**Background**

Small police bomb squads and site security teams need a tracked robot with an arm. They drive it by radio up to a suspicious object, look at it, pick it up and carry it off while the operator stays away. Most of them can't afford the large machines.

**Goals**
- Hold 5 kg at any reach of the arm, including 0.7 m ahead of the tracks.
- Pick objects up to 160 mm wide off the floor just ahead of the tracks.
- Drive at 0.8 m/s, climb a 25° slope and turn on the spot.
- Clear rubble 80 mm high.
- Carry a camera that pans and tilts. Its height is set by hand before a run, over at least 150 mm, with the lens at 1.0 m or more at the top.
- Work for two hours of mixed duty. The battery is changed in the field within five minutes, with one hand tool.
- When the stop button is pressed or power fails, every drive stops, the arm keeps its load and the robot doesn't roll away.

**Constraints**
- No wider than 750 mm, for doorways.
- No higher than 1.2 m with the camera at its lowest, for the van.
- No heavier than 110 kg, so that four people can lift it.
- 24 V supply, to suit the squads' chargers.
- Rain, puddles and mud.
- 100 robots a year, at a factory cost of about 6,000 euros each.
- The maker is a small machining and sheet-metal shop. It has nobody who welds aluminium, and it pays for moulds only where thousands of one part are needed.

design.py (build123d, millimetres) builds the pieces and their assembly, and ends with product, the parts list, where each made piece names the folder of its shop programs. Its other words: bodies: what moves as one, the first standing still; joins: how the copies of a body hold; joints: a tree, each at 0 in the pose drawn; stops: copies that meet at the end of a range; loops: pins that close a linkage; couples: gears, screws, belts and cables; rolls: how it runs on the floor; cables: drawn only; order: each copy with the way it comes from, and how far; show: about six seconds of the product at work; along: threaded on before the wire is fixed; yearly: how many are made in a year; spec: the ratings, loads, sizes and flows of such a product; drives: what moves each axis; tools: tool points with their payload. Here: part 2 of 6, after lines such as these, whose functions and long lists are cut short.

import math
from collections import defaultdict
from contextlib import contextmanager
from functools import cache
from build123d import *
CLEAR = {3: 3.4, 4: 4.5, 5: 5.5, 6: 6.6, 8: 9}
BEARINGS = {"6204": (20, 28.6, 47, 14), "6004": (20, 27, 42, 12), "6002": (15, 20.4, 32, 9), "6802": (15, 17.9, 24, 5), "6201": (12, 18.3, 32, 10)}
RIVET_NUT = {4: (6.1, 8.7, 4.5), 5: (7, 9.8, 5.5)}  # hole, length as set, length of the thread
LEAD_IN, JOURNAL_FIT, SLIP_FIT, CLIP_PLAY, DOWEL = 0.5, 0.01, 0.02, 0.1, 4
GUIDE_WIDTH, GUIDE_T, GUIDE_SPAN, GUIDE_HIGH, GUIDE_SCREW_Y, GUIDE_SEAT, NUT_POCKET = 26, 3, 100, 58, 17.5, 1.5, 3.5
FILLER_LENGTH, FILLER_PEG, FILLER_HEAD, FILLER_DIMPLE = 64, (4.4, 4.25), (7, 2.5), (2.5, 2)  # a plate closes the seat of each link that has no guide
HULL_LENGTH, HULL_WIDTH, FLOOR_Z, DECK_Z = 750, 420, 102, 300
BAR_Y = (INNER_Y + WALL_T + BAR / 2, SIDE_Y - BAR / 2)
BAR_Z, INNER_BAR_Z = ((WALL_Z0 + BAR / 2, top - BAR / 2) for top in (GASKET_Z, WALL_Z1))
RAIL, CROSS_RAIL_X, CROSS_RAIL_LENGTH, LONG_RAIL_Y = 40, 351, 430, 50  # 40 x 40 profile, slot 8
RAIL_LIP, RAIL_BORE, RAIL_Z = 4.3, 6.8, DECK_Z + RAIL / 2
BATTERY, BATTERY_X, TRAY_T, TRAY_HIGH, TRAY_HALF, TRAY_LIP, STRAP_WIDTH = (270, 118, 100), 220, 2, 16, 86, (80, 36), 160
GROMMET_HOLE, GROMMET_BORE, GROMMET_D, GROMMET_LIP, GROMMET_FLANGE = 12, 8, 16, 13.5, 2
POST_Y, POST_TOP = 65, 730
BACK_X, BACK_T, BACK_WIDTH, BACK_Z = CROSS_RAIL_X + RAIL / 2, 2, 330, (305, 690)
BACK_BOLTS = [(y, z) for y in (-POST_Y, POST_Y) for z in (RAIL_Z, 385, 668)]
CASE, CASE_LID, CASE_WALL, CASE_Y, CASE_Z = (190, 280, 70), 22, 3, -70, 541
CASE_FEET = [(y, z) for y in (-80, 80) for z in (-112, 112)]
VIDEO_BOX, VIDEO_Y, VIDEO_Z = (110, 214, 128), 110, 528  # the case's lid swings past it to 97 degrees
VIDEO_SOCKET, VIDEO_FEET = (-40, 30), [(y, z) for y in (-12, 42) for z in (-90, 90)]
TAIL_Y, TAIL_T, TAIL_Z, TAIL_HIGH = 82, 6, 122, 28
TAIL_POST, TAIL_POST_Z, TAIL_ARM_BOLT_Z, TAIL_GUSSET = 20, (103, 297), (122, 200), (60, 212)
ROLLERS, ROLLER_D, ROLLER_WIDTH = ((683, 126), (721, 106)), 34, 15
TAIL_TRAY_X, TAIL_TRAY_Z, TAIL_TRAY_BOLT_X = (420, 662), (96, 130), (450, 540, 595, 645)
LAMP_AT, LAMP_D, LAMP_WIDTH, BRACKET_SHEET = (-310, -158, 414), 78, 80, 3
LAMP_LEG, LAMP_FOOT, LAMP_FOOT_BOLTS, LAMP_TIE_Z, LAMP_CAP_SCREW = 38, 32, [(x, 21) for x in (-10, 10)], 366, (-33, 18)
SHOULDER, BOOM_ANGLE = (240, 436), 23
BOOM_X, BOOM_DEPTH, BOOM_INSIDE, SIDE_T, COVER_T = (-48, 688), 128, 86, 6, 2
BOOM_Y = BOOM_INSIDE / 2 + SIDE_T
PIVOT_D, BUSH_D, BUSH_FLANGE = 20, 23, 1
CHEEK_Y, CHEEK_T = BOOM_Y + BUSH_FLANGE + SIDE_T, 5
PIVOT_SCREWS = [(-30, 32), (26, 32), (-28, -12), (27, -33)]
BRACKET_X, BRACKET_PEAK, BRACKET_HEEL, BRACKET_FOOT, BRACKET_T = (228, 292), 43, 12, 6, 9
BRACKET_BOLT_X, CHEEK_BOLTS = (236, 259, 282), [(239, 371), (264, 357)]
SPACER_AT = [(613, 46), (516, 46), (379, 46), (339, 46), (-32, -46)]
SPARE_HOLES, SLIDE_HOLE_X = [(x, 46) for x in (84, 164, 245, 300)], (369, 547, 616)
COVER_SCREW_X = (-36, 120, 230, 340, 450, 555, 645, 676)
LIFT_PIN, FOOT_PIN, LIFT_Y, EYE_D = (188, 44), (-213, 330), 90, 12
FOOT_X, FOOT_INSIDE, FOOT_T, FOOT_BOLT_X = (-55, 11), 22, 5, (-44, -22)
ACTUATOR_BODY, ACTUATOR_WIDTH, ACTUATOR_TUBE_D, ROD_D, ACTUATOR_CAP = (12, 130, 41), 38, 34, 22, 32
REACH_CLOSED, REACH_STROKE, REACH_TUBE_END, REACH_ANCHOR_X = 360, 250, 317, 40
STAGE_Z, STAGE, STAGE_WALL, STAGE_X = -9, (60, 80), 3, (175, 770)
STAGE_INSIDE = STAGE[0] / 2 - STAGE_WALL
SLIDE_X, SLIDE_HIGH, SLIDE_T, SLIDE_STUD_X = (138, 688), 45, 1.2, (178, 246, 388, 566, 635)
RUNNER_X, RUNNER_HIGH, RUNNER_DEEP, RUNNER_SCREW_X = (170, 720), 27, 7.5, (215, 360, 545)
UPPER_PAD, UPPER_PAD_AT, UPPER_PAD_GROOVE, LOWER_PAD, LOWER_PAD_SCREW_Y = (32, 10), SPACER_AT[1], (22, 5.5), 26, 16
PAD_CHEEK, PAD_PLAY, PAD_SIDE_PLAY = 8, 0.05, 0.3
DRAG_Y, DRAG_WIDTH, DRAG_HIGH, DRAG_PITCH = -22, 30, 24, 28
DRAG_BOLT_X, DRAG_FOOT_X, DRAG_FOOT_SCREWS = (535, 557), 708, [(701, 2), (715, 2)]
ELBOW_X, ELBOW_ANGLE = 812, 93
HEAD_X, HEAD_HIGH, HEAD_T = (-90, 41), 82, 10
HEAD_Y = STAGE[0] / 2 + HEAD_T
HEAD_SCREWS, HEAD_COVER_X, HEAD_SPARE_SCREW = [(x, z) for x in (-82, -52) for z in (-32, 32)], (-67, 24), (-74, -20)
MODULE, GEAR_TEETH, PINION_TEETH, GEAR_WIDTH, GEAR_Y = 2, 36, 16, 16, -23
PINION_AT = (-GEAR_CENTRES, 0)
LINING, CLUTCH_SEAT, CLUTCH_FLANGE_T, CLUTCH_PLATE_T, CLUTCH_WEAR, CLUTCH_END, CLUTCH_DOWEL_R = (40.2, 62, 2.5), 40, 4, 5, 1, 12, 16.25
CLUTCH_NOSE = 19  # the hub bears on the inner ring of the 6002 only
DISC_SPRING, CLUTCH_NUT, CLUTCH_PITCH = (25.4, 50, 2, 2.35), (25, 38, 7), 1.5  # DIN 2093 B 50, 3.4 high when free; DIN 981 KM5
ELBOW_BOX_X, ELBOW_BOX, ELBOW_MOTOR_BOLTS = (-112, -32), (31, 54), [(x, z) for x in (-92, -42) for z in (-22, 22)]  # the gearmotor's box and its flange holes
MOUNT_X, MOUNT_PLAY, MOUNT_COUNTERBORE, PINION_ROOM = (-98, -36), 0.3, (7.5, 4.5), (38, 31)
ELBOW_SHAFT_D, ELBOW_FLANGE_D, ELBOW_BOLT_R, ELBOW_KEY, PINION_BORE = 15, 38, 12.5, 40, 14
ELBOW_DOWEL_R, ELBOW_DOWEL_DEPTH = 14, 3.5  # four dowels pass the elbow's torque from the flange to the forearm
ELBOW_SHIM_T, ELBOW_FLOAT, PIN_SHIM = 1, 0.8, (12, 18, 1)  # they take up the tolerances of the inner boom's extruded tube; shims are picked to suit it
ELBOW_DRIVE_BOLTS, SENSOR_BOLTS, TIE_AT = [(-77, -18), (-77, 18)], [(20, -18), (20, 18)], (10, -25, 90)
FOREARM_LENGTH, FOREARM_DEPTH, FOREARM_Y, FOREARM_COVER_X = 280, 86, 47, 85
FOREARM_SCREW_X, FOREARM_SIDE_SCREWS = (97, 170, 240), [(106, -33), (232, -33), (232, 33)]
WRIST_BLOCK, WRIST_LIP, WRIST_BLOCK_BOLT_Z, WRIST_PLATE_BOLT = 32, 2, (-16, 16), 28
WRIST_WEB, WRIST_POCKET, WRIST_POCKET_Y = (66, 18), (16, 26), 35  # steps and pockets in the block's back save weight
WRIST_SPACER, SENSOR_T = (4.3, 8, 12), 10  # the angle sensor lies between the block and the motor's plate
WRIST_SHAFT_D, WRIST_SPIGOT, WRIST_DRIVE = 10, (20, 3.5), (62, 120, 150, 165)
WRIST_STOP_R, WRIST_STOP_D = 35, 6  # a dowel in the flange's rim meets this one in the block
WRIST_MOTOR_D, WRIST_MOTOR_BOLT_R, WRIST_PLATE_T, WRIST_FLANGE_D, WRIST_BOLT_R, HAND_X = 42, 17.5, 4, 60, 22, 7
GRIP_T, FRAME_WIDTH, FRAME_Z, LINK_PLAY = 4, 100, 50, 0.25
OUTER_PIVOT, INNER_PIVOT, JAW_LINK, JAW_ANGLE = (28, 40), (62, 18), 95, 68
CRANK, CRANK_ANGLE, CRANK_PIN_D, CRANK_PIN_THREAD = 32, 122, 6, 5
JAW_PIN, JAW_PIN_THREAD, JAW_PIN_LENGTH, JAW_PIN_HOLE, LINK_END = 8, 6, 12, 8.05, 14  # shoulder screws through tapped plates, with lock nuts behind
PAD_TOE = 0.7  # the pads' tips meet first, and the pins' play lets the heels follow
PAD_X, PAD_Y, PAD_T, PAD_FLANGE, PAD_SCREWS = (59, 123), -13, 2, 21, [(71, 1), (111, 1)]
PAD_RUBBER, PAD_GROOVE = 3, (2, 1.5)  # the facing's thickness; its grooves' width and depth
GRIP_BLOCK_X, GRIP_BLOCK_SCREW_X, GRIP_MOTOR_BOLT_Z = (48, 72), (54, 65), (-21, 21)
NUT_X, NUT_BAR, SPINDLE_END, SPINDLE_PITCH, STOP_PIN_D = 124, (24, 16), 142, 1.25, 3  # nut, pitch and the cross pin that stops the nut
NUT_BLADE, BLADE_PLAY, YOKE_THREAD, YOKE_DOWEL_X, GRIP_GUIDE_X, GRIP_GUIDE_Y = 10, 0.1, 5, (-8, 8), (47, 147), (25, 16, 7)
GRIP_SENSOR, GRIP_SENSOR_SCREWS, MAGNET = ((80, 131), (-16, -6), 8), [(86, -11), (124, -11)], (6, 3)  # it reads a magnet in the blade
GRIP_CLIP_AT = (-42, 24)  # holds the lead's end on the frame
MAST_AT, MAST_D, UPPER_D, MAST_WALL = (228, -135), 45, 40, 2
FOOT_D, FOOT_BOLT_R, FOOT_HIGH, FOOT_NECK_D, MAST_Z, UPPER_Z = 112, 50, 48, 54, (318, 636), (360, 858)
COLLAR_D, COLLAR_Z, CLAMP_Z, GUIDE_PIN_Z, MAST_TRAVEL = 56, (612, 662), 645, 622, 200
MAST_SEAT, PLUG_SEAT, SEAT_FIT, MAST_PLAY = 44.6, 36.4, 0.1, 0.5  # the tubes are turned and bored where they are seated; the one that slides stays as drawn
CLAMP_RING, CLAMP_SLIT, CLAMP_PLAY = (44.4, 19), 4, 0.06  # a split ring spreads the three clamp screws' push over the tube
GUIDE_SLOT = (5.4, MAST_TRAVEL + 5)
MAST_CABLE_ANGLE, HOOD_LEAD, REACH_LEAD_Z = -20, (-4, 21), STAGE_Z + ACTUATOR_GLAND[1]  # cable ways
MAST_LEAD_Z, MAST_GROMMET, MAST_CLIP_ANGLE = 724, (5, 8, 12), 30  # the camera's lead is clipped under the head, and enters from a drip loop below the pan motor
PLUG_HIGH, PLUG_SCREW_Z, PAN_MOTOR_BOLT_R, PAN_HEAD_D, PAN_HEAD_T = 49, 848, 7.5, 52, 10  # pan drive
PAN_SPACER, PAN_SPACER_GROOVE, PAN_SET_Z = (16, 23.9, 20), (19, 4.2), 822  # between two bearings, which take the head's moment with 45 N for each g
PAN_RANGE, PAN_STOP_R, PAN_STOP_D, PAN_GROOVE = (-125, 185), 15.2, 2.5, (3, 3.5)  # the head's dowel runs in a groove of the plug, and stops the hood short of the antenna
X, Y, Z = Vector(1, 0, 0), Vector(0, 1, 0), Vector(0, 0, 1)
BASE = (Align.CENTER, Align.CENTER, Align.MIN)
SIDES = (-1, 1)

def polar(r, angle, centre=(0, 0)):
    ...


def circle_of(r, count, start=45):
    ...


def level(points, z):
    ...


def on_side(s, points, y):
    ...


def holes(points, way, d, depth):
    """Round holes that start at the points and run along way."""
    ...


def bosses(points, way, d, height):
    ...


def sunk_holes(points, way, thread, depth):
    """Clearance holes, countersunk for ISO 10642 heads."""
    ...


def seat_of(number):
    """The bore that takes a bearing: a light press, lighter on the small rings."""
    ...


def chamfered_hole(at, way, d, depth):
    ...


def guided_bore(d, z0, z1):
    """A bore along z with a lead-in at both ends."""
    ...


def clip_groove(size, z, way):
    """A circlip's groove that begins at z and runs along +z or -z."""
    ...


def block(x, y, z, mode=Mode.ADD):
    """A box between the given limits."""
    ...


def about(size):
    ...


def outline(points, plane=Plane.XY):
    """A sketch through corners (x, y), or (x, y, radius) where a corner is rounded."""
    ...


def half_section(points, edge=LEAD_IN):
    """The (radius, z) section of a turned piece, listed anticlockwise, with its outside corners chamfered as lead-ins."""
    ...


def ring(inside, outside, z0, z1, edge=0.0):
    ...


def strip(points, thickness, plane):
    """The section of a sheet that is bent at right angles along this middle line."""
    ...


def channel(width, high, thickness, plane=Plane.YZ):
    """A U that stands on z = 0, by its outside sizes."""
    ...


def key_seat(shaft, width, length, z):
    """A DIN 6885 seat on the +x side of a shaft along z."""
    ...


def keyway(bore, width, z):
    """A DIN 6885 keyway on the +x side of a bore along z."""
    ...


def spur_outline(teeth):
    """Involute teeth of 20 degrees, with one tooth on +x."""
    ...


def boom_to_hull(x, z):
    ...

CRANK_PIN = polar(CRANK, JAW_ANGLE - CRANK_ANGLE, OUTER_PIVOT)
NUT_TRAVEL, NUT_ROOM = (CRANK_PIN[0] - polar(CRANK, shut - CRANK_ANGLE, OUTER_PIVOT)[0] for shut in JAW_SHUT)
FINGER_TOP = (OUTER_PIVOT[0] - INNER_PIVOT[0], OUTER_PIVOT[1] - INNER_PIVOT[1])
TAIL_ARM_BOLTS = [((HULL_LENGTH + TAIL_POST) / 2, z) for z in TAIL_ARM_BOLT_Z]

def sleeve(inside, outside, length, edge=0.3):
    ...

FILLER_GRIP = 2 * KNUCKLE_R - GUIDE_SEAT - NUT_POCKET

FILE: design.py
@cache
def make_track_filler():
    """Its back lies in the link's seat, at z = 0; its two pegs are heat-staked into the nuts' pockets."""
    pegs = [(0, s * GUIDE_SCREW_Y) for s in SIDES]
    with BuildPart() as filler:
        with BuildSketch():
            RectangleRounded(GUIDE_WIDTH, FILLER_LENGTH, 3)
        extrude(amount=-GUIDE_T, taper=2)
        with Locations(*level(pegs, 0)):
            Cone(FILLER_PEG[0] / 2, FILLER_PEG[1] / 2, FILLER_GRIP, align=BASE)
        bosses(level(pegs, FILLER_GRIP), Z, *FILLER_HEAD)
        holes(level(pegs, -GUIDE_T), Z, *FILLER_DIMPLE)
    return filler.part


# ======================================================================== Rails, posts, tail and lamp bracket
def rail_section():
    """Outline and hollows of the light 40 x 40 profile with four 8 mm slots."""
    h, lip = RAIL / 2, RAIL / 2 - RAIL_LIP
    half = [(h, 4.1), (lip, 4.1), (lip, 7), (h - 2, 7), (h - 2, 10.5), (11.8, 10.5), (6.6, 5.3)]
    side = [(h - 1, -h), (h, 1 - h)] + [(x, -y) for x, y in half] + half[::-1]
    corner = [(12, 12), (h - 1.5, 12), (h - 1.5, h - 1.5), (12, h - 1.5)]
    turned = lambda points, k: [tuple(Vector(p).rotate(Axis.Z, 90 * k))[:2] for p in points]
    return [p for k in range(4) for p in turned(side, k)], [turned(corner, k) for k in range(4)]


def rail(length):
    outer, hollows = rail_section()
    extrude(outline(outer), amount=length / 2, both=True)
    for hollow in hollows:
        extrude(outline(hollow), amount=length / 2, both=True, mode=Mode.SUBTRACT)
    Cylinder(RAIL_BORE / 2, length, mode=Mode.SUBTRACT)


LONG_RAIL_LENGTH, POST_LENGTH = 2 * CROSS_RAIL_X - RAIL, POST_TOP - DECK_Z - RAIL


@cache
def make_cross_rail():
    with BuildPart() as piece:
        rail(CROSS_RAIL_LENGTH)
        holes([(0, -RAIL / 2, s * BAR_Y[1]) for s in SIDES], Y, CLEAR[5], RAIL)
    return piece.part


@cache
def make_long_rail():
    with BuildPart() as piece:
        rail(LONG_RAIL_LENGTH)
    return piece.part


@cache
def make_post():
    with BuildPart() as piece:
        rail(POST_LENGTH)
        holes([(0, 0, POST_LENGTH / 2)], -Z, 8, 16)
    return piece.part


@cache
def make_back_plate():
    with BuildPart() as plate:
        with BuildSketch():
            with Locations((0, sum(BACK_Z) / 2)):
                RectangleRounded(BACK_WIDTH, BACK_Z[1] - BACK_Z[0], 8)
            with Locations((0, 372)):  # the arm's cables pass here
                RectangleRounded(76, 48, 12, mode=Mode.SUBTRACT)
            for at, size in (((CASE_Y, CASE_Z), (130, 200)), ((VIDEO_Y + 10, VIDEO_Z), (60, 150))):  # these save weight behind the boxes
                with Locations(at):
                    RectangleRounded(*size, 12, mode=Mode.SUBTRACT)
        extrude(amount=BACK_T)
        holes(level(BACK_BOLTS, 0), Z, CLEAR[6], BACK_T)
        holes([(CASE_Y + y, CASE_Z + z, 0) for y, z in CASE_FEET] + [(VIDEO_Y + y, VIDEO_Z + z, 0) for y, z in VIDEO_FEET], Z, CLEAR[5], BACK_T)
    return plate.part


@cache
def make_tail_post():
    """Leads the tail's moment into the hull's upper and lower end bars"""
    with BuildPart() as piece:
        block(about(TAIL_POST), about(TAIL_POST), TAIL_POST_Z)
        holes([(-TAIL_POST / 2, 0, z) for z in BAR_Z], X, CLEAR[5], TAIL_POST)
        holes([(0, -TAIL_POST / 2, z) for z in TAIL_ARM_BOLT_Z], Y, 6, TAIL_POST)
    return piece.part


@cache
def make_tail_arm():
    (x1, _), (x2, z2), x0, (heel, top) = *ROLLERS, HULL_LENGTH / 2, TAIL_GUSSET
    with BuildPart() as arm:
        with BuildSketch():
            low, high = TAIL_Z - TAIL_HIGH / 2, TAIL_Z + TAIL_HIGH / 2
            add(outline([(x0, low), (x1 + 4, low), (x1 + 4, high), (x0 + heel, high, 15), (x0 + TAIL_POST, top, 8), (x0, top)]))
            with BuildLine():
                leg = Line((x1 + 4, TAIL_Z), (x2, z2))
            SlotArc(leg, TAIL_HIGH)
        extrude(amount=TAIL_T)
        holes(level(ROLLERS, 0), Z, 6, TAIL_T)
        holes(level(TAIL_ARM_BOLTS, 0), Z, CLEAR[6], TAIL_T)
        holes([(x, TAIL_Z - 2, 0) for x in TAIL_TRAY_BOLT_X], Z, CLEAR[4], TAIL_T)
    return arm.part


@cache
def make_tail_tray():
    with BuildPart() as tray:
        extrude(channel(2 * TAIL_Y, TAIL_TRAY_Z[1] - TAIL_TRAY_Z[0], TRAY_T), amount=TAIL_TRAY_X[1] - TAIL_TRAY_X[0], dir=X)
        holes([(x - TAIL_TRAY_X[0], -TAIL_Y, TAIL_Z - 2 - TAIL_TRAY_Z[0]) for x in TAIL_TRAY_BOLT_X], Y, CLEAR[4], 2 * TAIL_Y)
    return tray.part


@cache
def make_tail_roller():
    with BuildPart() as roller:
        revolve(half_section([(4.1, 0), (ROLLER_D / 2, 0, 2), (ROLLER_D / 2, ROLLER_WIDTH, 2), (4.1, ROLLER_WIDTH)]))
    return roller.part


@cache
def make_lamp_bracket():
    """One of two legs; the lamp lies against y = 0."""
    high, middle = LAMP_AT[2] - DECK_Z, BRACKET_SHEET / 2
    with BuildPart() as bracket:
        extrude(strip([(-middle, high + LAMP_LEG / 2), (-middle, middle), (LAMP_FOOT, middle)], BRACKET_SHEET, Plane.YZ), amount=LAMP_LEG / 2, both=True)
        with BuildSketch(Plane.XZ):
            SlotCenterToCenter(2 * high, LAMP_LEG, rotation=90)
        extrude(amount=LAMP_WIDTH, both=True, mode=Mode.INTERSECT)
        holes(level(LAMP_FOOT_BOLTS, 0), Z, CLEAR[5], BRACKET_SHEET)
        holes([(0, -LAMP_WIDTH, z) for z in (high, LAMP_TIE_Z - DECK_Z)], Y, CLEAR[5], 2 * LAMP_WIDTH)
    return bracket.part


# ======================================================================== Shoulder and boom
@cache
def make_shoulder_bracket_right():
    """Stands on the rail's middle line; its foot reaches in under the cheek."""
    x0, x1 = (x - SHOULDER[0] for x in BRACKET_X)
    inside = CHEEK_Y + CHEEK_T - LONG_RAIL_Y
    with BuildPart() as bracket:
        side = [(x0, 0), (x1, 0), (x1, BRACKET_HEEL, 4), (x0 + 16, BRACKET_PEAK, 8), (x0, BRACKET_PEAK, 8)]
        extrude(outline(side, Plane.XZ.offset(-inside)), amount=BRACKET_T, dir=Y)
        block((x0, x1), (-10, inside), (0, BRACKET_FOOT))
        holes([(x - SHOULDER[0], 0, 0) for x in BRACKET_BOLT_X], Z, CLEAR[6], BRACKET_FOOT)
        holes([(x - SHOULDER[0], inside, z - DECK_Z - RAIL) for x, z in CHEEK_BOLTS], Y, 6, BRACKET_T)
    return bracket.part


@cache
def make_shoulder_bracket_left():
    with BuildPart() as bracket:
        add(make_shoulder_bracket_right())
        mirror(about=Plane.XZ, mode=Mode.REPLACE)
    return bracket.part


def shoulder_cheek(inside):
    """inside: the height of the face toward the boom, in which the bracket's screws are countersunk."""
    own = lambda x, z: (x - SHOULDER[0], z - SHOULDER[1])
    foot = DECK_Z + RAIL + BRACKET_FOOT
    with BuildPart() as cheek:
        top = [(*own(*boom_to_hull(x, z)), r) for x, z, r in ((-46, -45, 10), (-46, 56, 12), (46, 56, 22), (46, -66, 10))]
        extrude(outline(top + [own(BRACKET_X[0] - 6, foot), own(BRACKET_X[1] - 10, foot)]), amount=CHEEK_T)
        holes([(*own(*boom_to_hull(*p)), 0) for p in PIVOT_SCREWS], Z, CLEAR[5], CHEEK_T)
        sunk_holes([(*own(*p), inside) for p in CHEEK_BOLTS], -Z if inside else Z, 6, CHEEK_T)
    return cheek.part


@cache
def make_shoulder_cheek_left():
    return shoulder_cheek(0)


@cache
def make_shoulder_cheek_right():
    return shoulder_cheek(CHEEK_T)


@cache
def make_pivot_plate():
    """Holds one end of the shoulder pin behind a cheek"""
    with BuildPart() as plate:
        extrude(outline([(-39, -23, 8), (36, -47, 8), (36, 41, 8), (-39, 41, 8)]), amount=SIDE_T)
        with BuildSketch():  # the head of the telescope's anchor screw swings here
            SlotArc(Edge.make_circle(math.hypot(REACH_ANCHOR_X, STAGE_Z), start_angle=-31, end_angle=30), 12)
        extrude(amount=SIDE_T, mode=Mode.SUBTRACT)
        guided_bore(PIVOT_D, 0, SIDE_T)
        holes(level(PIVOT_SCREWS, 0), Z, 5, SIDE_T)
    return plate.part


@cache
def make_shoulder_pin():
    r, half = PIVOT_D / 2 - 0.015, CHEEK_Y - 0.1
    with BuildPart() as pin:
        revolve(half_section([(0, -half), (r, -half), (r, half), (0, half)], edge=0.8))
    return pin.part


@cache
def make_actuator_foot():
    high, (x0, x1) = FOOT_PIN[1] - DECK_Z, FOOT_X
    with BuildPart() as foot:
        extrude(outline([(x0, 0), (x1, 0), (x1, high + x1, x1 - 0.5), (-6, high + x1, 8), (x0, 17, 3)], Plane.XZ), amount=FOOT_INSIDE / 2 + FOOT_T, both=True)
        block(FOOT_X, about(FOOT_INSIDE), (FOOT_T, high + x1), Mode.SUBTRACT)
        holes([(x, 0, 0) for x in FOOT_BOLT_X], Z, CLEAR[6], FOOT_T)
        holes([(0, -FOOT_INSIDE, high)], Y, EYE_D, 2 * FOOT_INSIDE)
    return foot.part


BOOM_SPACERS = SPACER_AT + [(REACH_ANCHOR_X, STAGE_Z)]
BOOM_END_SCREW_Z = (-25, 25)


@cache
def make_boom_side():
    with BuildPart() as side:
        block(BOOM_X, about(BOOM_DEPTH), (0, SIDE_T))
        guided_bore(BUSH_D, 0, SIDE_T)
        holes(level([LIFT_PIN], 0), Z, EYE_D, SIDE_T)
        holes(level(SPARE_HOLES, 0), Z, 8.2, SIDE_T)
        holes(level(BOOM_SPACERS, 0), Z, CLEAR[5], SIDE_T)
        holes([(x, STAGE_Z, 0) for x in SLIDE_STUD_X + SLIDE_HOLE_X], Z, CLEAR[4], SIDE_T)
        for s in SIDES:
            holes([(x, s * BOOM_DEPTH / 2, SIDE_T / 2) for x in COVER_SCREW_X], -s * Y, 3, 9)
        holes([(BOOM_X[0], z, SIDE_T / 2) for z in BOOM_END_SCREW_Z], X, 3, 9)
    return side.part


BOOM_COVER_SCREWS = [(x, s * (BOOM_Y - SIDE_T / 2)) for x in COVER_SCREW_X for s in SIDES]
LOWER_PAD_X = BOOM_X[1] - LOWER_PAD / 2
LOWER_PAD_SCREWS = [(LOWER_PAD_X, s * LOWER_PAD_SCREW_Y) for s in SIDES]


@cache
def make_boom_top():
    with BuildPart() as cover:
        block(BOOM_X, about(2 * BOOM_Y), (0, COVER_T))
        holes(level(BOOM_COVER_SCREWS, 0), Z, 3.2, COVER_T)
        holes([(x, DRAG_Y, 0) for x in DRAG_BOLT_X], Z, CLEAR[4], COVER_T)
    return cover.part


@cache
def make_boom_bottom():
    with BuildPart() as cover:
        block(BOOM_X, about(2 * BOOM_Y), (0, COVER_T))
        holes(level(BOOM_COVER_SCREWS, 0), Z, 3.2, COVER_T)
        holes(level(LOWER_PAD_SCREWS, 0), Z, CLEAR[4], COVER_T)
    return cover.part


def wear_pad(length, high):
    """Its face is z = 0 and its back z = -high; a cheek on each side guides the inner boom against the side plates."""
    block(about(length), about(BOOM_INSIDE - 0.2), (-high, PAD_CHEEK))
    block(about(length), about(STAGE[0] + 2 * PAD_SIDE_PLAY), (0, PAD_CHEEK), Mode.SUBTRACT)


UPPER_PAD_Z, LOWER_PAD_Z = (STAGE_Z + s * (STAGE[1] / 2 + PAD_PLAY) for s in (1, -1))


@cache
def make_upper_wear_pad():
    """It hangs on a spacer of the boom; the telescope's pin passes through its groove"""
    (length, back), (groove, deep), eye = UPPER_PAD, UPPER_PAD_GROOVE, UPPER_PAD_AT[1] - UPPER_PAD_Z
    with BuildPart() as pad:
        wear_pad(length, eye + back)
        block(about(length), about(groove), (-deep, 0), Mode.SUBTRACT)
        holes([(0, -BOOM_INSIDE / 2, -eye)], Y, EYE_D, BOOM_INSIDE)
    return pad.part


@cache
def make_lower_wear_pad():
    """It bridges the bottom cover between the last two screws of the side plates"""
    high = BOOM_DEPTH / 2 + LOWER_PAD_Z
    with BuildPart() as pad:
        wear_pad(LOWER_PAD, high)
        holes([(0, y, -high) for _, y in LOWER_PAD_SCREWS], Z, 4, 11)
    return pad.part


@cache
def make_boom_end():
    with BuildPart() as cover:
        block(about(2 * BOOM_Y), about(BOOM_DEPTH), (0, COVER_T))
        holes([(s * (BOOM_Y - SIDE_T / 2), z, 0) for z in BOOM_END_SCREW_Z for s in SIDES], Z, 3.2, COVER_T)
        holes([(0, REACH_LEAD_Z, 0)], Z, GROMMET_HOLE, COVER_T)  # for the telescope's lead
    return cover.part


def tapped_rod(d, half, thread):
    with BuildPart() as rod:
        revolve(half_section([(0, -half), (d / 2, -half), (d / 2, half), (0, half)]))
        for s in SIDES:
            holes([(0, 0, s * half)], -s * Z, thread, 15)
    return rod.part


@cache
def make_lamp_tie():
    return tapped_rod(10, LAMP_WIDTH / 2, 5)


@cache
def make_boom_spacer():
    return tapped_rod(EYE_D - 0.1, BOOM_INSIDE / 2, 5)


@cache
def make_anchor_pin():
    """Takes the telescope's thrust"""
    return tapped_rod(EYE_D - 0.06, BOOM_INSIDE / 2, 5)


LIFT_PIN_END = LIFT_Y + ROD_D / 2 + 0.3


@cache
def make_lift_pin():
    """Passes through the boom and carries both actuators' rod eyes."""
    return tapped_rod(EYE_D - 0.04, LIFT_PIN_END, 6)


@cache
def make_lift_sleeve():
    return sleeve(EYE_D + 0.1, 20, LIFT_Y - ROD_D / 2 - 0.3 - BOOM_Y)


@cache
def make_anchor_sleeve():
    return sleeve(EYE_D + 0.1, 18, BOOM_INSIDE / 2 - 10)


REACH_PIN_X = REACH_ANCHOR_X + REACH_CLOSED


@cache
def make_inner_boom():
    width, high = STAGE
    with BuildPart() as tube:
        block(STAGE_X, about(width), about(high))
        block(STAGE_X, about(width - 2 * STAGE_WALL), about(high - 2 * STAGE_WALL), Mode.SUBTRACT)
        for x in RUNNER_SCREW_X:  # the heads of the runners' rivet nuts lie flush
            for s in SIDES:
                chamfered_hole((x, s * width / 2, 0), -s * Y, RIVET_NUT[4][0], STAGE_WALL)
        holes([(ELBOW_X + x, -width / 2, z) for x, z in HEAD_SCREWS], Y, CLEAR[5], width)
        holes([(ELBOW_X + x, -width / 2, z) for x, z in ELBOW_DRIVE_BOLTS], Y, CLEAR[8], STAGE_WALL)
        holes([(REACH_PIN_X, 0, -high / 2)], Z, EYE_D, high)
        holes(level(DRAG_FOOT_SCREWS, high / 2), -Z, 3, STAGE_WALL)
        holes([(DRAG_FOOT_X, DRAG_Y + 2, high / 2)], -Z, 12, STAGE_WALL)  # for the elbow's lead
    return tube.part


# ======================================================================== Elbow
def elbow_cheek():
    """Outer face at z = HEAD_T; the 6002 seat has its shoulder toward the inside."""
    seat, width = seat_of("6002"), BEARINGS["6002"][3]
    (x0, x1), h = HEAD_X, HEAD_HIGH / 2
    extrude(outline([(x0, -h), (x1, -h), (x1, h, 3), (x0, h)]), amount=HEAD_T)
    chamfered_hole((0, 0, HEAD_T), -Z, seat, width)
    holes([(0, 0, HEAD_T)], -Z, round(seat) - 4, HEAD_T)
    sunk_holes(level(HEAD_SCREWS, HEAD_T), -Z, 5, HEAD_T)
    for s in SIDES:
        holes([(x, s * h, HEAD_T / 2) for x in HEAD_COVER_X], -s * Y, 3, 9)


@cache
def make_elbow_cheek_right():
    with BuildPart() as cheek:
        elbow_cheek()
        holes(level(ELBOW_DRIVE_BOLTS, HEAD_T), -Z, CLEAR[8], HEAD_T)
        holes(level(ELBOW_DRIVE_BOLTS, HEAD_T), -Z, 15, 6)
    return cheek.part


@cache
def make_elbow_cheek_left():
    with BuildPart() as cheek:
        elbow_cheek()
        sunk_holes(level(SENSOR_BOLTS, HEAD_T), -Z, 3, HEAD_T)
        holes([(*HEAD_SPARE_SCREW, HEAD_T)], -Z, 4, HEAD_T)
        mirror(about=Plane.XZ, mode=Mode.REPLACE)
    return cheek.part


HEAD_COVER_SCREWS = [(x, s * (HEAD_Y - HEAD_T / 2)) for x in HEAD_COVER_X for s in SIDES]


@cache
def make_elbow_hood():
    """Covers the top and the front of the elbow's gears."""
    x, z = HEAD_X[1] + COVER_T / 2, COVER_T / 2
    with BuildPart() as hood:
        extrude(strip([(HEAD_X[0], z), (x, z), (x, -HEAD_HIGH)], COVER_T, Plane.XZ), amount=HEAD_Y, both=True)
        holes(level(HEAD_COVER_SCREWS, 0), Z, CLEAR[3], COVER_T)
        holes([(*HOOD_LEAD, 0)], Z, GROMMET_HOLE, COVER_T)
    return hood.part


@cache
def make_elbow_pan():
    with BuildPart() as pan:
        block(HEAD_X, about(2 * HEAD_Y), (0, COVER_T))
        holes(level(HEAD_COVER_SCREWS, 0), Z, CLEAR[3], COVER_T)
    return pan.part


ELBOW_SEAT_Y = HEAD_Y - BEARINGS["6002"][3]  # inner faces of the two bearings
ELBOW_KEY_Y = (CLUTCH_END - ELBOW_SEAT_Y) / 2
ELBOW_DOWELS = circle_of(ELBOW_DOWEL_R, 4, 0)
ELBOW_DRIVE_Y = GEAR_Y + GEAR_WIDTH + 1  # the gearbox's face
LINING_Y = (GEAR_Y - LINING[2], GEAR_Y + GEAR_WIDTH)
CLUTCH_PLATE_Y = LINING_Y[1] + LINING[2]
CLUTCH_STEP_Y, DISC_SPRING_Y = CLUTCH_PLATE_Y - CLUTCH_WEAR, CLUTCH_PLATE_Y + CLUTCH_PLATE_T
CLUTCH_DOWELS = circle_of(CLUTCH_DOWEL_R, 3, 60)


@cache
def make_elbow_shaft():
    """z runs from the right side to the left; the flange drives the right forearm plate."""
    r, end = (ELBOW_SHAFT_D - SLIP_FIT) / 2, HEAD_Y + 3
    with BuildPart() as shaft:
        revolve(half_section([(0, -FOREARM_Y), (ELBOW_FLANGE_D / 2, -FOREARM_Y), (ELBOW_FLANGE_D / 2, -HEAD_Y - 1), (9, -HEAD_Y - 1), (9, -HEAD_Y), (r, -HEAD_Y), (r, end), (0, end)]))
        holes(level(circle_of(ELBOW_BOLT_R, 4), -FOREARM_Y), Z, 6, FOREARM_Y - HEAD_Y - 1)
        holes(level(ELBOW_DOWELS, -FOREARM_Y), Z, DOWEL, FOREARM_Y - HEAD_Y - 1)
        holes([(0, 0, end)], -Z, 8, 20)
        key_seat(ELBOW_SHAFT_D, 5, ELBOW_KEY, ELBOW_KEY_Y)
    return shaft.part


@cache
def make_elbow_gear():
    with BuildPart() as gear:
        extrude(spur_outline(GEAR_TEETH), amount=GEAR_WIDTH, dir=Z)
        guided_bore(CLUTCH_SEAT, 0, GEAR_WIDTH)
    return gear.part


@cache
def make_clutch_hub():
    """Keyed to the elbow's shaft: a flange, the gear's seat, three dowels for the pressure plate and the nut's thread"""
    bore, flange, seat, thread, back = ELBOW_SHAFT_D / 2, LINING[1] / 2, CLUTCH_SEAT / 2 - SLIP_FIT, CLUTCH_NUT[0] / 2, LINING_Y[0] - CLUTCH_FLANGE_T
    with BuildPart() as hub:
        revolve(half_section([(bore, -ELBOW_SEAT_Y), (CLUTCH_NOSE / 2, -ELBOW_SEAT_Y), (CLUTCH_NOSE / 2, back), (flange, back), (flange, LINING_Y[0]), (seat, LINING_Y[0]), (seat, CLUTCH_STEP_Y),
                              (thread, CLUTCH_STEP_Y), (thread, CLUTCH_END), (bore, CLUTCH_END)]))
        keyway(ELBOW_SHAFT_D, 5, (-ELBOW_SEAT_Y, CLUTCH_END))
        holes(level(CLUTCH_DOWELS, CLUTCH_STEP_Y), -Z, DOWEL, 8)
    return hub.part


@cache
def make_clutch_plate():
    with BuildPart() as plate:
        revolve(ring(CLUTCH_NUT[0] + 0.2, LINING[1], 0, CLUTCH_PLATE_T, 0.3))
        holes(level(CLUTCH_DOWELS, 0), Z, DOWEL + 0.2, CLUTCH_PLATE_T)
    return plate.part


@cache
def make_elbow_mount():
    """The nut block in the inner boom's end: both cheeks screw into it, and the gearmotor is bolted to its web, between its two bars"""
    (x0, x1), high, (room, mouth), right = MOUNT_X, STAGE[1] - 2 * (STAGE_WALL + MOUNT_PLAY), PINION_ROOM, -STAGE_INSIDE
    left = STAGE_INSIDE - ELBOW_SHIM_T
    with BuildPart() as mount:
        with BuildSketch(Plane.XZ.offset(-right)):
            with Locations(((x0 + x1) / 2, 0)):
                RectangleRounded(x1 - x0, high, 2)
            with Locations(PINION_AT):
                Circle(room / 2, mode=Mode.SUBTRACT)
                Rectangle(room, mouth, align=(Align.MIN, Align.CENTER), mode=Mode.SUBTRACT)
        extrude(amount=left - right, dir=Y)
        block(MOUNT_X, (ELBOW_DRIVE_Y, left), about(ELBOW_BOX[1] + 2 * MOUNT_PLAY), Mode.SUBTRACT)
        holes(on_side(1, ELBOW_DRIVE_BOLTS, right), Y, 8, ELBOW_DRIVE_Y - right)
        holes(on_side(1, ELBOW_MOTOR_BOLTS, right), Y, CLEAR[4], ELBOW_DRIVE_Y - right)
        holes(on_side(1, ELBOW_MOTOR_BOLTS, right), Y, *MOUNT_COUNTERBORE)
        for y, way in ((right, Y), (left, -Y)):
            holes(on_side(1, HEAD_SCREWS, y), way, 5, 15)
    return mount.part

@cache
def make_elbow_pinion():
    with BuildPart() as pinion:
        extrude(spur_outline(PINION_TEETH), amount=GEAR_WIDTH, dir=Z)
        guided_bore(PINION_BORE, 0, GEAR_WIDTH)
        keyway(PINION_BORE, 5, (0, GEAR_WIDTH))
    return pinion.part


@cache
def make_elbow_shim():
    """Picked from 0.2 to 1.8 thick, it fills the gap between the mount and the tube's left wall"""
    with BuildPart() as shim:
        block((HEAD_X[0], STAGE_X[1] - ELBOW_X), about(STAGE[1] - 2 * STAGE_WALL - 1), (0, ELBOW_SHIM_T))
        with BuildSketch():
            with Locations(*[(x, z + math.copysign(5, z)) for x, z in HEAD_SCREWS]):
                SlotCenterToCenter(10, CLEAR[5], rotation=90)
        extrude(amount=ELBOW_SHIM_T, mode=Mode.SUBTRACT)
    return shim.part


@cache
def make_elbow_sleeve():
    return sleeve(ELBOW_SHAFT_D + 0.1, 20, ELBOW_SEAT_Y + ELBOW_FLOAT - CLUTCH_END)


@cache
def make_elbow_collar():
    return sleeve(ELBOW_SHAFT_D + 0.1, 20, FOREARM_Y - HEAD_Y - ELBOW_FLOAT)


@cache
def make_elbow_cap():
    """Its spigot centres the left forearm plate in the collar."""
    r = ELBOW_SHAFT_D / 2 - 0.02
    with BuildPart() as cap:
        revolve(half_section([(4.2, -SIDE_T - 3), (r, -SIDE_T - 3), (r, 0), (12, 0), (12, 2.5), (4.2, 2.5)], edge=0.4))
    return cap.part


# ======================================================================== Forearm and wrist
WRIST_BLOCK_X = FOREARM_LENGTH - WRIST_BLOCK / 2


def forearm_side():
    h = FOREARM_DEPTH / 2
    block((0, FOREARM_LENGTH), (-h, h), (0, SIDE_T))
    Cylinder(h, SIDE_T, align=BASE)
    holes([(WRIST_BLOCK_X, z, 0) for z in WRIST_BLOCK_BOLT_Z], Z, CLEAR[5], SIDE_T)
    holes(level(FOREARM_SIDE_SCREWS, 0), Z, 3, SIDE_T)
    for s in SIDES:
        holes([(x, s * h, SIDE_T / 2) for x in FOREARM_SCREW_X], -s * Y, 3, 9)


@cache
def make_forearm_side_left():
    with BuildPart() as side:
        forearm_side()
        holes([(0, 0, 0)], Z, ELBOW_SHAFT_D, SIDE_T)
    return side.part


@cache
def make_forearm_side_right():
    with BuildPart() as side:
        forearm_side()
        holes(level(circle_of(ELBOW_BOLT_R, 4), 0), Z, CLEAR[6], SIDE_T)
        holes(level(ELBOW_DOWELS, 0), Z, DOWEL, ELBOW_DOWEL_DEPTH + 0.5)
    return side.part


FOREARM_COVER_SCREWS = [(x, s * (FOREARM_Y + SIDE_T / 2)) for x in FOREARM_SCREW_X for s in SIDES]


@cache
def make_forearm_cover():
    with BuildPart() as cover:
        block((FOREARM_COVER_X, FOREARM_LENGTH), about(2 * (FOREARM_Y + SIDE_T)), (0, COVER_T))
        holes(level(FOREARM_COVER_SCREWS, 0), Z, 3.2, COVER_T)
    return cover.part


WRIST_PLATE_BOLTS = [(x * WRIST_PLATE_BOLT, y * WRIST_PLATE_BOLT) for x in SIDES for y in SIDES]
WRIST_CLIP_Z, WRIST_STOP_Z, WRIST_SENSOR_Z = -WRIST_LIP - 2 * BEARINGS["6004"][3], (1 + HAND_X) / 2, -WRIST_BLOCK - WRIST_SPACER[2]


@cache
def make_wrist_block():
    """z along the forearm, with its end face at z = 0; both 6004 bearings go in from behind, and a circlip holds them."""
    with BuildPart() as piece:
        block(about(FOREARM_DEPTH), about(2 * FOREARM_Y), (-WRIST_BLOCK, 0))
        chamfered_hole((0, 0, -WRIST_BLOCK), Z, seat_of("6004"), WRIST_BLOCK - WRIST_LIP)
        holes([(0, 0, -WRIST_BLOCK)], Z, 36, WRIST_BLOCK)
        clip_groove(42, WRIST_CLIP_Z, -1)
        holes([(0, s * WRIST_POCKET_Y, -WRIST_BLOCK) for s in SIDES], Z, *WRIST_POCKET)
        holes(level(WRIST_PLATE_BOLTS, -WRIST_BLOCK), Z, 4, 12)
        holes([(-WRIST_STOP_R, 0, 0)], -Z, WRIST_STOP_D, 11)
        for s in SIDES:
            block((s * WRIST_WEB[0] / 2, s * FOREARM_DEPTH), about(2 * FOREARM_Y), (-WRIST_BLOCK, WRIST_WEB[1] - WRIST_BLOCK), Mode.SUBTRACT)
            holes([(x, s * FOREARM_Y, -WRIST_BLOCK / 2) for x in WRIST_BLOCK_BOLT_Z], -s * Y, 5, 14)
    return piece.part


@cache
def make_wrist_motor_plate():
    with BuildPart() as plate:
        with BuildSketch():
            RectangleRounded(2 * WRIST_PLATE_BOLT + 14, 2 * WRIST_PLATE_BOLT + 14, 7)
        extrude(amount=WRIST_PLATE_T)
        holes([(0, 0, 0)], Z, 25, WRIST_PLATE_T)
        holes(level(WRIST_PLATE_BOLTS, 0), Z, CLEAR[4], WRIST_PLATE_T)
        holes(level(SENSOR_BOLTS, 0), Z, CLEAR[3], WRIST_PLATE_T)
        sunk_holes(level(circle_of(WRIST_MOTOR_BOLT_R, 4, 0), WRIST_PLATE_T), -Z, 3, WRIST_PLATE_T)
    return plate.part


@cache
def make_wrist_flange():
    r, end = (BEARINGS["6004"][0] + JOURNAL_FIT) / 2, WRIST_SENSOR_Z + 1
    spigot, top = WRIST_SPIGOT[0] / 2 - SLIP_FIT, HAND_X + WRIST_SPIGOT[1]
    with BuildPart() as flange:
        revolve(half_section([(WRIST_SHAFT_D / 2, end), (r, end), (r, -WRIST_LIP), (13, -WRIST_LIP), (13, 1), (WRIST_FLANGE_D / 2, 1), (WRIST_FLANGE_D / 2, HAND_X),
                              (spigot, HAND_X), (spigot, top), (WRIST_SHAFT_D / 2, top)], edge=0.4))
        clip_groove(20, WRIST_CLIP_Z, -1)
        keyway(WRIST_SHAFT_D, 3, (end, top))
        holes(level(circle_of(WRIST_BOLT_R, 4), HAND_X), -Z, 5, HAND_X - 1)
        holes([(WRIST_FLANGE_D / 2, 0, WRIST_STOP_Z)], -X, DOWEL, 13)
    return flange.part


# ======================================================================== Gripper
@cache
def make_gripper_frame():
    """z along the forearm from the flange; the legs stand at +x and -x."""
    w, (x_out, _), (x_in, y_in) = FRAME_WIDTH / 2, OUTER_PIVOT, INNER_PIVOT
    top = GRIP_BLOCK_X[1] - HAND_X
    with BuildPart() as frame:
        extrude(channel(2 * FRAME_Z, top, GRIP_T, Plane.XZ), amount=w, both=True)
        half = [(w, 0), (w, x_out - HAND_X + 6, 6), (y_in + 6, x_in - HAND_X + 6, 6), (8, top, 4)]
        extrude(outline(half + [(-p[0], *p[1:]) for p in reversed(half)], Plane.YZ), amount=FRAME_Z, both=True, mode=Mode.INTERSECT)
        chamfered_hole((0, 0, 0), Z, WRIST_SPIGOT[0], GRIP_T)
        holes(level(circle_of(WRIST_BOLT_R, 4), 0), Z, CLEAR[5], GRIP_T)
        holes([(GRIP_CLIP_AT[1], -GRIP_CLIP_AT[0], 0)], Z, 4, GRIP_T)
        holes([(-FRAME_Z, s * y, x - HAND_X) for x, y in (OUTER_PIVOT, INNER_PIVOT) for s in SIDES], X, JAW_PIN_THREAD, 2 * FRAME_Z)
        for s in SIDES:
            holes([(s * FRAME_Z, 0, x - HAND_X) for x in GRIP_BLOCK_SCREW_X], -s * X, CLEAR[4], GRIP_T)
    return frame.part


GRIP_GUIDE_Z = FRAME_Z - 2 * GRIP_T


@cache
def make_spindle_block():
    """Carries the grip motor and the 6201 bearing, which a shoulder holds against the spindle's pull and a circlip against its push."""
    high, half = GRIP_BLOCK_X[1] - GRIP_BLOCK_X[0], GRIP_GUIDE_Z
    with BuildPart() as piece:
        with BuildSketch() as plan:
            Rectangle(2 * half, 16)
            Circle(20)
            fillet([v for v in plan.vertices() if abs(v.X) < 25 and abs(v.Y) > 1], 6)
        extrude(amount=high)
        chamfered_hole((0, 0, 0), Z, seat_of("6201"), high - 4)
        holes([(0, 0, 0)], Z, 26, high)
        clip_groove(32, GRIP_BEARING_X - GRIP_BLOCK_X[0], -1)
        sunk_holes([(z, 0, high) for z in GRIP_MOTOR_BOLT_Z], -Z, 4, high)
        for s in SIDES:
            holes([(s * half, 0, x - GRIP_BLOCK_X[0]) for x in GRIP_BLOCK_SCREW_X], -s * X, 4, 10)
    return piece.part


GRIP_BEARING_X = GRIP_BLOCK_X[1] - 4 - BEARINGS["6201"][3]
SPINDLE_SET_X, SPINDLE_CLIP_X, STOP_PIN_X = GRIP_BLOCK_X[0] + 5, GRIP_BEARING_X + BEARINGS["6201"][3], NUT_X + (NUT_BAR[0] + STOP_PIN_D) / 2


@cache
def make_grip_spindle():
    start, journal, end = GRIP_BLOCK_X[0] + 0.5, (BEARINGS["6201"][0] + JOURNAL_FIT) / 2, SPINDLE_CLIP_X + 3
    with BuildPart() as spindle:
        revolve(half_section([(0, start), (8, start), (8, GRIP_BEARING_X), (journal, GRIP_BEARING_X), (journal, end), (4, end), (4, SPINDLE_END), (0, SPINDLE_END)]))
        holes([(0, 0, start)], Z, 8, 8.5)
        holes([(8, 0, SPINDLE_SET_X)], -X, 4, 8)
        clip_groove(12, SPINDLE_CLIP_X, 1)
        holes([(0, -4, STOP_PIN_X)], Y, STOP_PIN_D, 8)
    return spindle.part


YOKE_Z, MAGNET_Z = FRAME_Z + 2 * LINK_PLAY + GRIP_T, GRIP_GUIDE_Z - GRIP_SENSOR[2] / 2
GRIP_SLOT_X = (round(NUT_X - NUT_ROOM - NUT_BAR[0] / 2 - 0.5, 1), NUT_X + NUT_BAR[0] / 2 + 0.5)  # between the centres of its round ends


@cache
def make_grip_nut():
    length, boss = NUT_BAR
    with BuildPart() as nut:
        with BuildSketch(Plane.YZ) as section:
            Rectangle(NUT_BLADE, 2 * YOKE_Z)
            Circle(boss / 2)
            fillet([v for v in section.vertices() if 1 < abs(v.Y) < boss], 6)
        extrude(amount=length / 2, both=True)
        holes([(-length / 2, 0, 0)], X, 8, length)
        holes([(0, -NUT_BLADE / 2, MAGNET_Z)], Y, MAGNET[0] + 0.1, MAGNET[1])
        for s in SIDES:
            holes([(0, 0, s * YOKE_Z)], -s * Z, YOKE_THREAD, 11)
            holes([(x, 0, s * YOKE_Z) for x in YOKE_DOWEL_X], -s * Z, DOWEL, 9)
    return nut.part


@cache
def make_grip_guide():
    """Clamped inside a leg of the frame by the block's screws and the inner links' pins; the nut's blade runs in its slot"""
    (x0, x1), (root, neck, tip) = GRIP_GUIDE_X, GRIP_GUIDE_Y
    half = [(x0, root, 4), (GRIP_BLOCK_X[1], root, 6), (GRIP_BLOCK_X[1] + 12, neck, 10), (x1 - 19, neck, 10), (x1, tip, 6)]
    with BuildPart() as guide:
        extrude(outline(half + [(x, -y, r) for x, y, r in reversed(half)]), amount=GRIP_T)
        with BuildSketch():
            with Locations((sum(GRIP_SLOT_X) / 2, 0)):
                SlotCenterToCenter(GRIP_SLOT_X[1] - GRIP_SLOT_X[0], NUT_BLADE + BLADE_PLAY)
        extrude(amount=GRIP_T, mode=Mode.SUBTRACT)
        holes([(x, 0, 0) for x in GRIP_BLOCK_SCREW_X], Z, CLEAR[4], GRIP_T)
        holes([(INNER_PIVOT[0], s * INNER_PIVOT[1], 0) for s in SIDES], Z, CLEAR[JAW_PIN_THREAD], GRIP_T)
        holes(level(GRIP_SENSOR_SCREWS, 0), Z, 3, GRIP_T)
    return guide.part


@cache
def make_grip_yoke():
    """Dowelled and screwed to the nut; its two slots move the cranks' pins, and are 3 mm longer than their travel"""
    x, near = CRANK_PIN[0] - NUT_X, OUTER_PIVOT[1] - CRANK
    half = [(14, 7, 3), (x + 8, 7, 4), (x + 8, 24, 4), (x - 8, 24, 4)]
    with BuildPart() as yoke:
        extrude(outline(half + [(u, -v, r) for u, v, r in reversed(half)]), amount=GRIP_T)
        with BuildSketch():
            with Locations(*[(x, s * (near + 4)) for s in SIDES]):
                SlotCenterToCenter(9, CRANK_PIN_D + 0.2, rotation=90)
        extrude(amount=GRIP_T, mode=Mode.SUBTRACT)
        holes([(0, 0, 0)], Z, CLEAR[YOKE_THREAD], GRIP_T)
        holes([(u, 0, 0) for u in YOKE_DOWEL_X], Z, DOWEL, GRIP_T)
    return yoke.part


@cache
def make_jaw_crank():
    with BuildPart() as crank:
        with BuildSketch():
            SlotCenterPoint((JAW_LINK / 2, 0), (0, 0), LINK_END)
            with Locations(Rot(0, 0, -CRANK_ANGLE)):
                SlotCenterPoint((CRANK / 2, 0), (0, 0), 12)
            add(outline([(0, 0), polar(CRANK - 4, -CRANK_ANGLE), (8, -13), (50, -6)]))
        extrude(amount=GRIP_T)
        holes([(0, 0, 0), (JAW_LINK, 0, 0)], Z, JAW_PIN_HOLE, GRIP_T)
        holes([(*polar(CRANK, -CRANK_ANGLE), 0)], Z, CRANK_PIN_THREAD, GRIP_T)
    return crank.part


@cache
def make_jaw_link():
    with BuildPart() as link:
        with BuildSketch():
            SlotCenterPoint((JAW_LINK / 2, 0), (0, 0), LINK_END)
        extrude(amount=GRIP_T)
        holes([(0, 0, 0), (JAW_LINK, 0, 0)], Z, JAW_PIN_HOLE, GRIP_T)
    return link.part


TOE_IN = Pos(PAD_X[1], PAD_Y) * Rot(0, 0, -PAD_TOE) * Pos(-PAD_X[1], -PAD_Y)


@cache
def make_finger():
    """Its origin is the inner link's pin."""
    (x, y), tip = FINGER_TOP, PAD_X[1]
    with BuildPart() as finger:
        extrude(outline([(x - 12, y - 2, 5), (-3, -8, 8), (PAD_X[0] - 8, -4, 20), (PAD_X[0], PAD_Y + 3, 3), (tip, PAD_Y + 3, 3), (tip, 9, 5), (PAD_X[0], 13, 40), (x - 1, y + 10, 6)]), amount=GRIP_T)
        holes([(0, 0, 0), (x, y, 0)], Z, JAW_PIN_THREAD, GRIP_T)
        holes([(TOE_IN * Pos(*at)).position for at in PAD_SCREWS], Z, CLEAR[4], GRIP_T)
    return finger.part


@cache
def make_jaw_pad():
    """A perforated channel between two fingers; its face at z = 0 carries the rubber, and its holes give the glue a hold."""
    width, length = 2 * (FRAME_Z - GRIP_T), PAD_X[1] - PAD_X[0]
    with BuildPart() as pad:
        extrude(channel(width, PAD_FLANGE, PAD_T), amount=length / 2, both=True)
        holes([(x, y, 0) for x in (-20, 0, 20) for y in (-26, 0, 26)], Z, 4.2, PAD_T)
        holes([(x - sum(PAD_X) / 2, -width / 2, y - PAD_Y) for x, y in PAD_SCREWS], Y, CLEAR[4], width)
    return pad.part


@cache
def make_jaw_facing():
    """Covers the flat of the pad, on z = 0; its ribs lie across the jaw, the last one at the tip"""
    width, (groove, deep) = 2 * (FRAME_Z - GRIP_T) - 4 * PAD_T, PAD_GROOVE
    with BuildPart() as rubber:
        block(about(PAD_X[1] - PAD_X[0]), about(width), (-PAD_RUBBER, 0))
        with Locations(*[(x, 0, -PAD_RUBBER) for x in range(-27, 28, 6)]):
            Box(groove, width, 2 * deep, mode=Mode.SUBTRACT)
    return rubber.part


# ======================================================================== Mast: z is the height above the floor
FOOT_SET_Z, MAST_CABLE_Z = DECK_Z + FOOT_HIGH - 6, DECK_Z + 9


@cache
def make_mast_foot():
    z, top, dome, neck, hollow, seat = DECK_Z, DECK_Z + FOOT_HIGH, 44, FOOT_NECK_D / 2, MAST_Z[0] - 3, (MAST_SEAT + SEAT_FIT) / 2
    with BuildPart() as foot:
        revolve(half_section([(dome - 6, z), (FOOT_D / 2, z), (FOOT_D / 2, z + 4), (dome, z + 4), (dome, z + 37, 16), (neck, z + 37), (neck, top), (seat, top), (seat, MAST_Z[0]), (17, MAST_Z[0]),
                              (17, hollow), (dome - 6, hollow)]))
        holes(level(circle_of(FOOT_BOLT_R, 4, 0), z), Z, CLEAR[5], 4)
        for s in SIDES:
            holes([(s * neck, 0, FOOT_SET_Z)], -s * X, 4, 7)
        holes([(*polar(dome, MAST_CABLE_ANGLE), MAST_CABLE_Z)], Vector(*polar(-1, MAST_CABLE_ANGLE)), 8.5, 8)
    return foot.part


CLAMP_WAYS = (-Y, X, -X)


@cache
def make_lower_mast():
    (z0, z1), r, seat, bore = MAST_Z, MAST_D / 2, MAST_SEAT / 2, MAST_D / 2 - MAST_WALL
    foot, collar = DECK_Z + FOOT_HIGH + 1, COLLAR_Z[0] - 1
    with BuildPart() as tube:
        revolve(half_section([(bore, z0), (seat, z0), (seat, foot), (r, foot + 1), (r, collar - 1), (seat, collar), (seat, z1), (bore, z1)], edge=0.3))
        holes([(0, r, GUIDE_PIN_Z)], -Y, 5.2, 5)
    return tube.part


@cache
def make_mast_collar():
    (z0, z1), r, seat, guide = COLLAR_Z, COLLAR_D / 2, (MAST_SEAT + SEAT_FIT) / 2, (UPPER_D + MAST_PLAY) / 2
    shoulder = MAST_Z[1] + CLAMP_RING[1]
    with BuildPart() as collar:
        revolve(half_section([(seat, z0), (r, z0), (r, CLAMP_Z + 7), (r - 2, CLAMP_Z + 9), (r - 2, z1), (guide, z1), (guide, shoulder), (seat, shoulder)]))
        for way in CLAMP_WAYS:
            holes([way * r + Z * CLAMP_Z], -way, 5, 8)
        holes([(0, r, GUIDE_PIN_Z)], -Y, 5, 8)
    return collar.part


@cache
def make_clamp_ring():
    """Its slit lies on +x; the play is room for the tube's anodising"""
    outside, high = CLAMP_RING
    with BuildPart() as piece:
        revolve(ring(UPPER_D + CLAMP_PLAY, outside, 0, high, 0.3))
        block((0, outside), about(CLAMP_SLIT), (0, high), Mode.SUBTRACT)
    return piece.part


PLUG_TOP = UPPER_Z[1] + 2
PLUG_Z = PLUG_TOP - PLUG_HIGH


@cache
def make_upper_mast():
    (z0, z1), r, seat, bore = UPPER_Z, UPPER_D / 2, PLUG_SEAT / 2, UPPER_D / 2 - MAST_WALL
    with BuildPart() as tube:
        revolve(half_section([(bore, z0), (r, z0), (r, z1), (seat, z1), (seat, PLUG_Z - 1), (bore, PLUG_Z - 2)], edge=0.3))
        with BuildSketch(Plane.XZ.offset(-r)):  # the guide screw runs here and ends the travel
            with Locations((0, GUIDE_PIN_Z - MAST_TRAVEL / 2)):
                SlotOverall(*GUIDE_SLOT[::-1], rotation=90)
        extrude(amount=5, mode=Mode.SUBTRACT)
        holes([(0, r, MAST_LEAD_Z)], -Y, MAST_GROMMET[1], 5)
        holes([(0, -r, PLUG_SCREW_Z)], Y, CLEAR[4], UPPER_D)
    return tube.part


PAN_TOP = PLUG_TOP + 1 + PAN_HEAD_T
PAN_SPACER_Z = PLUG_TOP - BEARINGS["6802"][3] - PAN_SPACER[2]
PAN_BEARING_Z = (PAN_SPACER_Z + PAN_SPACER[2], PAN_SPACER_Z - BEARINGS["6802"][3])
PAN_PLAY = math.degrees((PAN_GROOVE[0] - PAN_STOP_D) / 2 / PAN_STOP_R)  # how far the dowel runs past the centres of the groove's ends
PAN_ARC = (180 + PAN_RANGE[0] + PAN_PLAY, 180 + PAN_RANGE[1] - PAN_PLAY)


@cache
def make_pan_plug():
    """Holds the pan motor below, and two 6802 bearings on a shoulder above it"""
    r, seat, shoulder, floor = (PLUG_SEAT - SEAT_FIT) / 2, BEARINGS["6802"][2] / 2 + SLIP_FIT, PAN_BEARING_Z[1], PLUG_Z + 3
    with BuildPart() as plug:
        revolve(half_section([(0, PLUG_Z), (r, PLUG_Z), (r, UPPER_Z[1]), (UPPER_D / 2, UPPER_Z[1]), (UPPER_D / 2, PLUG_TOP), (seat, PLUG_TOP),
                              (seat, shoulder), (11, shoulder), (11, floor), (0, floor)], edge=0.3))
        holes([(0, 0, PLUG_Z)], Z, 7, 3)
        holes([(0, s * PAN_MOTOR_BOLT_R, PLUG_Z) for s in SIDES], Z, CLEAR[3], 3)
        holes([(0, -r, PLUG_SCREW_Z)], Y, 4, 2 * r)
        holes([(r, 0, PAN_SET_Z)], -X, 5.5, r - 8)
        with BuildSketch(Plane.XY.offset(PLUG_TOP)):
            SlotArc(Edge.make_circle(PAN_STOP_R, start_angle=PAN_ARC[0], end_angle=PAN_ARC[1]), PAN_GROOVE[0])
        extrude(amount=-PAN_GROOVE[1], mode=Mode.SUBTRACT)
    return plug.part


@cache
def make_pan_spacer():
    """Lies between the two outer rings; the plug's screws reach into its groove, and so keep the head on"""
    (inside, outside, high), (root, width), z = PAN_SPACER, PAN_SPACER_GROOVE, PLUG_SCREW_Z - PAN_SPACER_Z
    with BuildPart() as spacer:
        revolve(ring(inside, outside, 0, high, 0.3))
        for end in (0, high - 1):  # clear of the inner rings
            revolve(ring(inside, 21, end, end + 1), mode=Mode.SUBTRACT)
        revolve(ring(root, outside, z - width / 2, z + width / 2), mode=Mode.SUBTRACT)
    return spacer.part
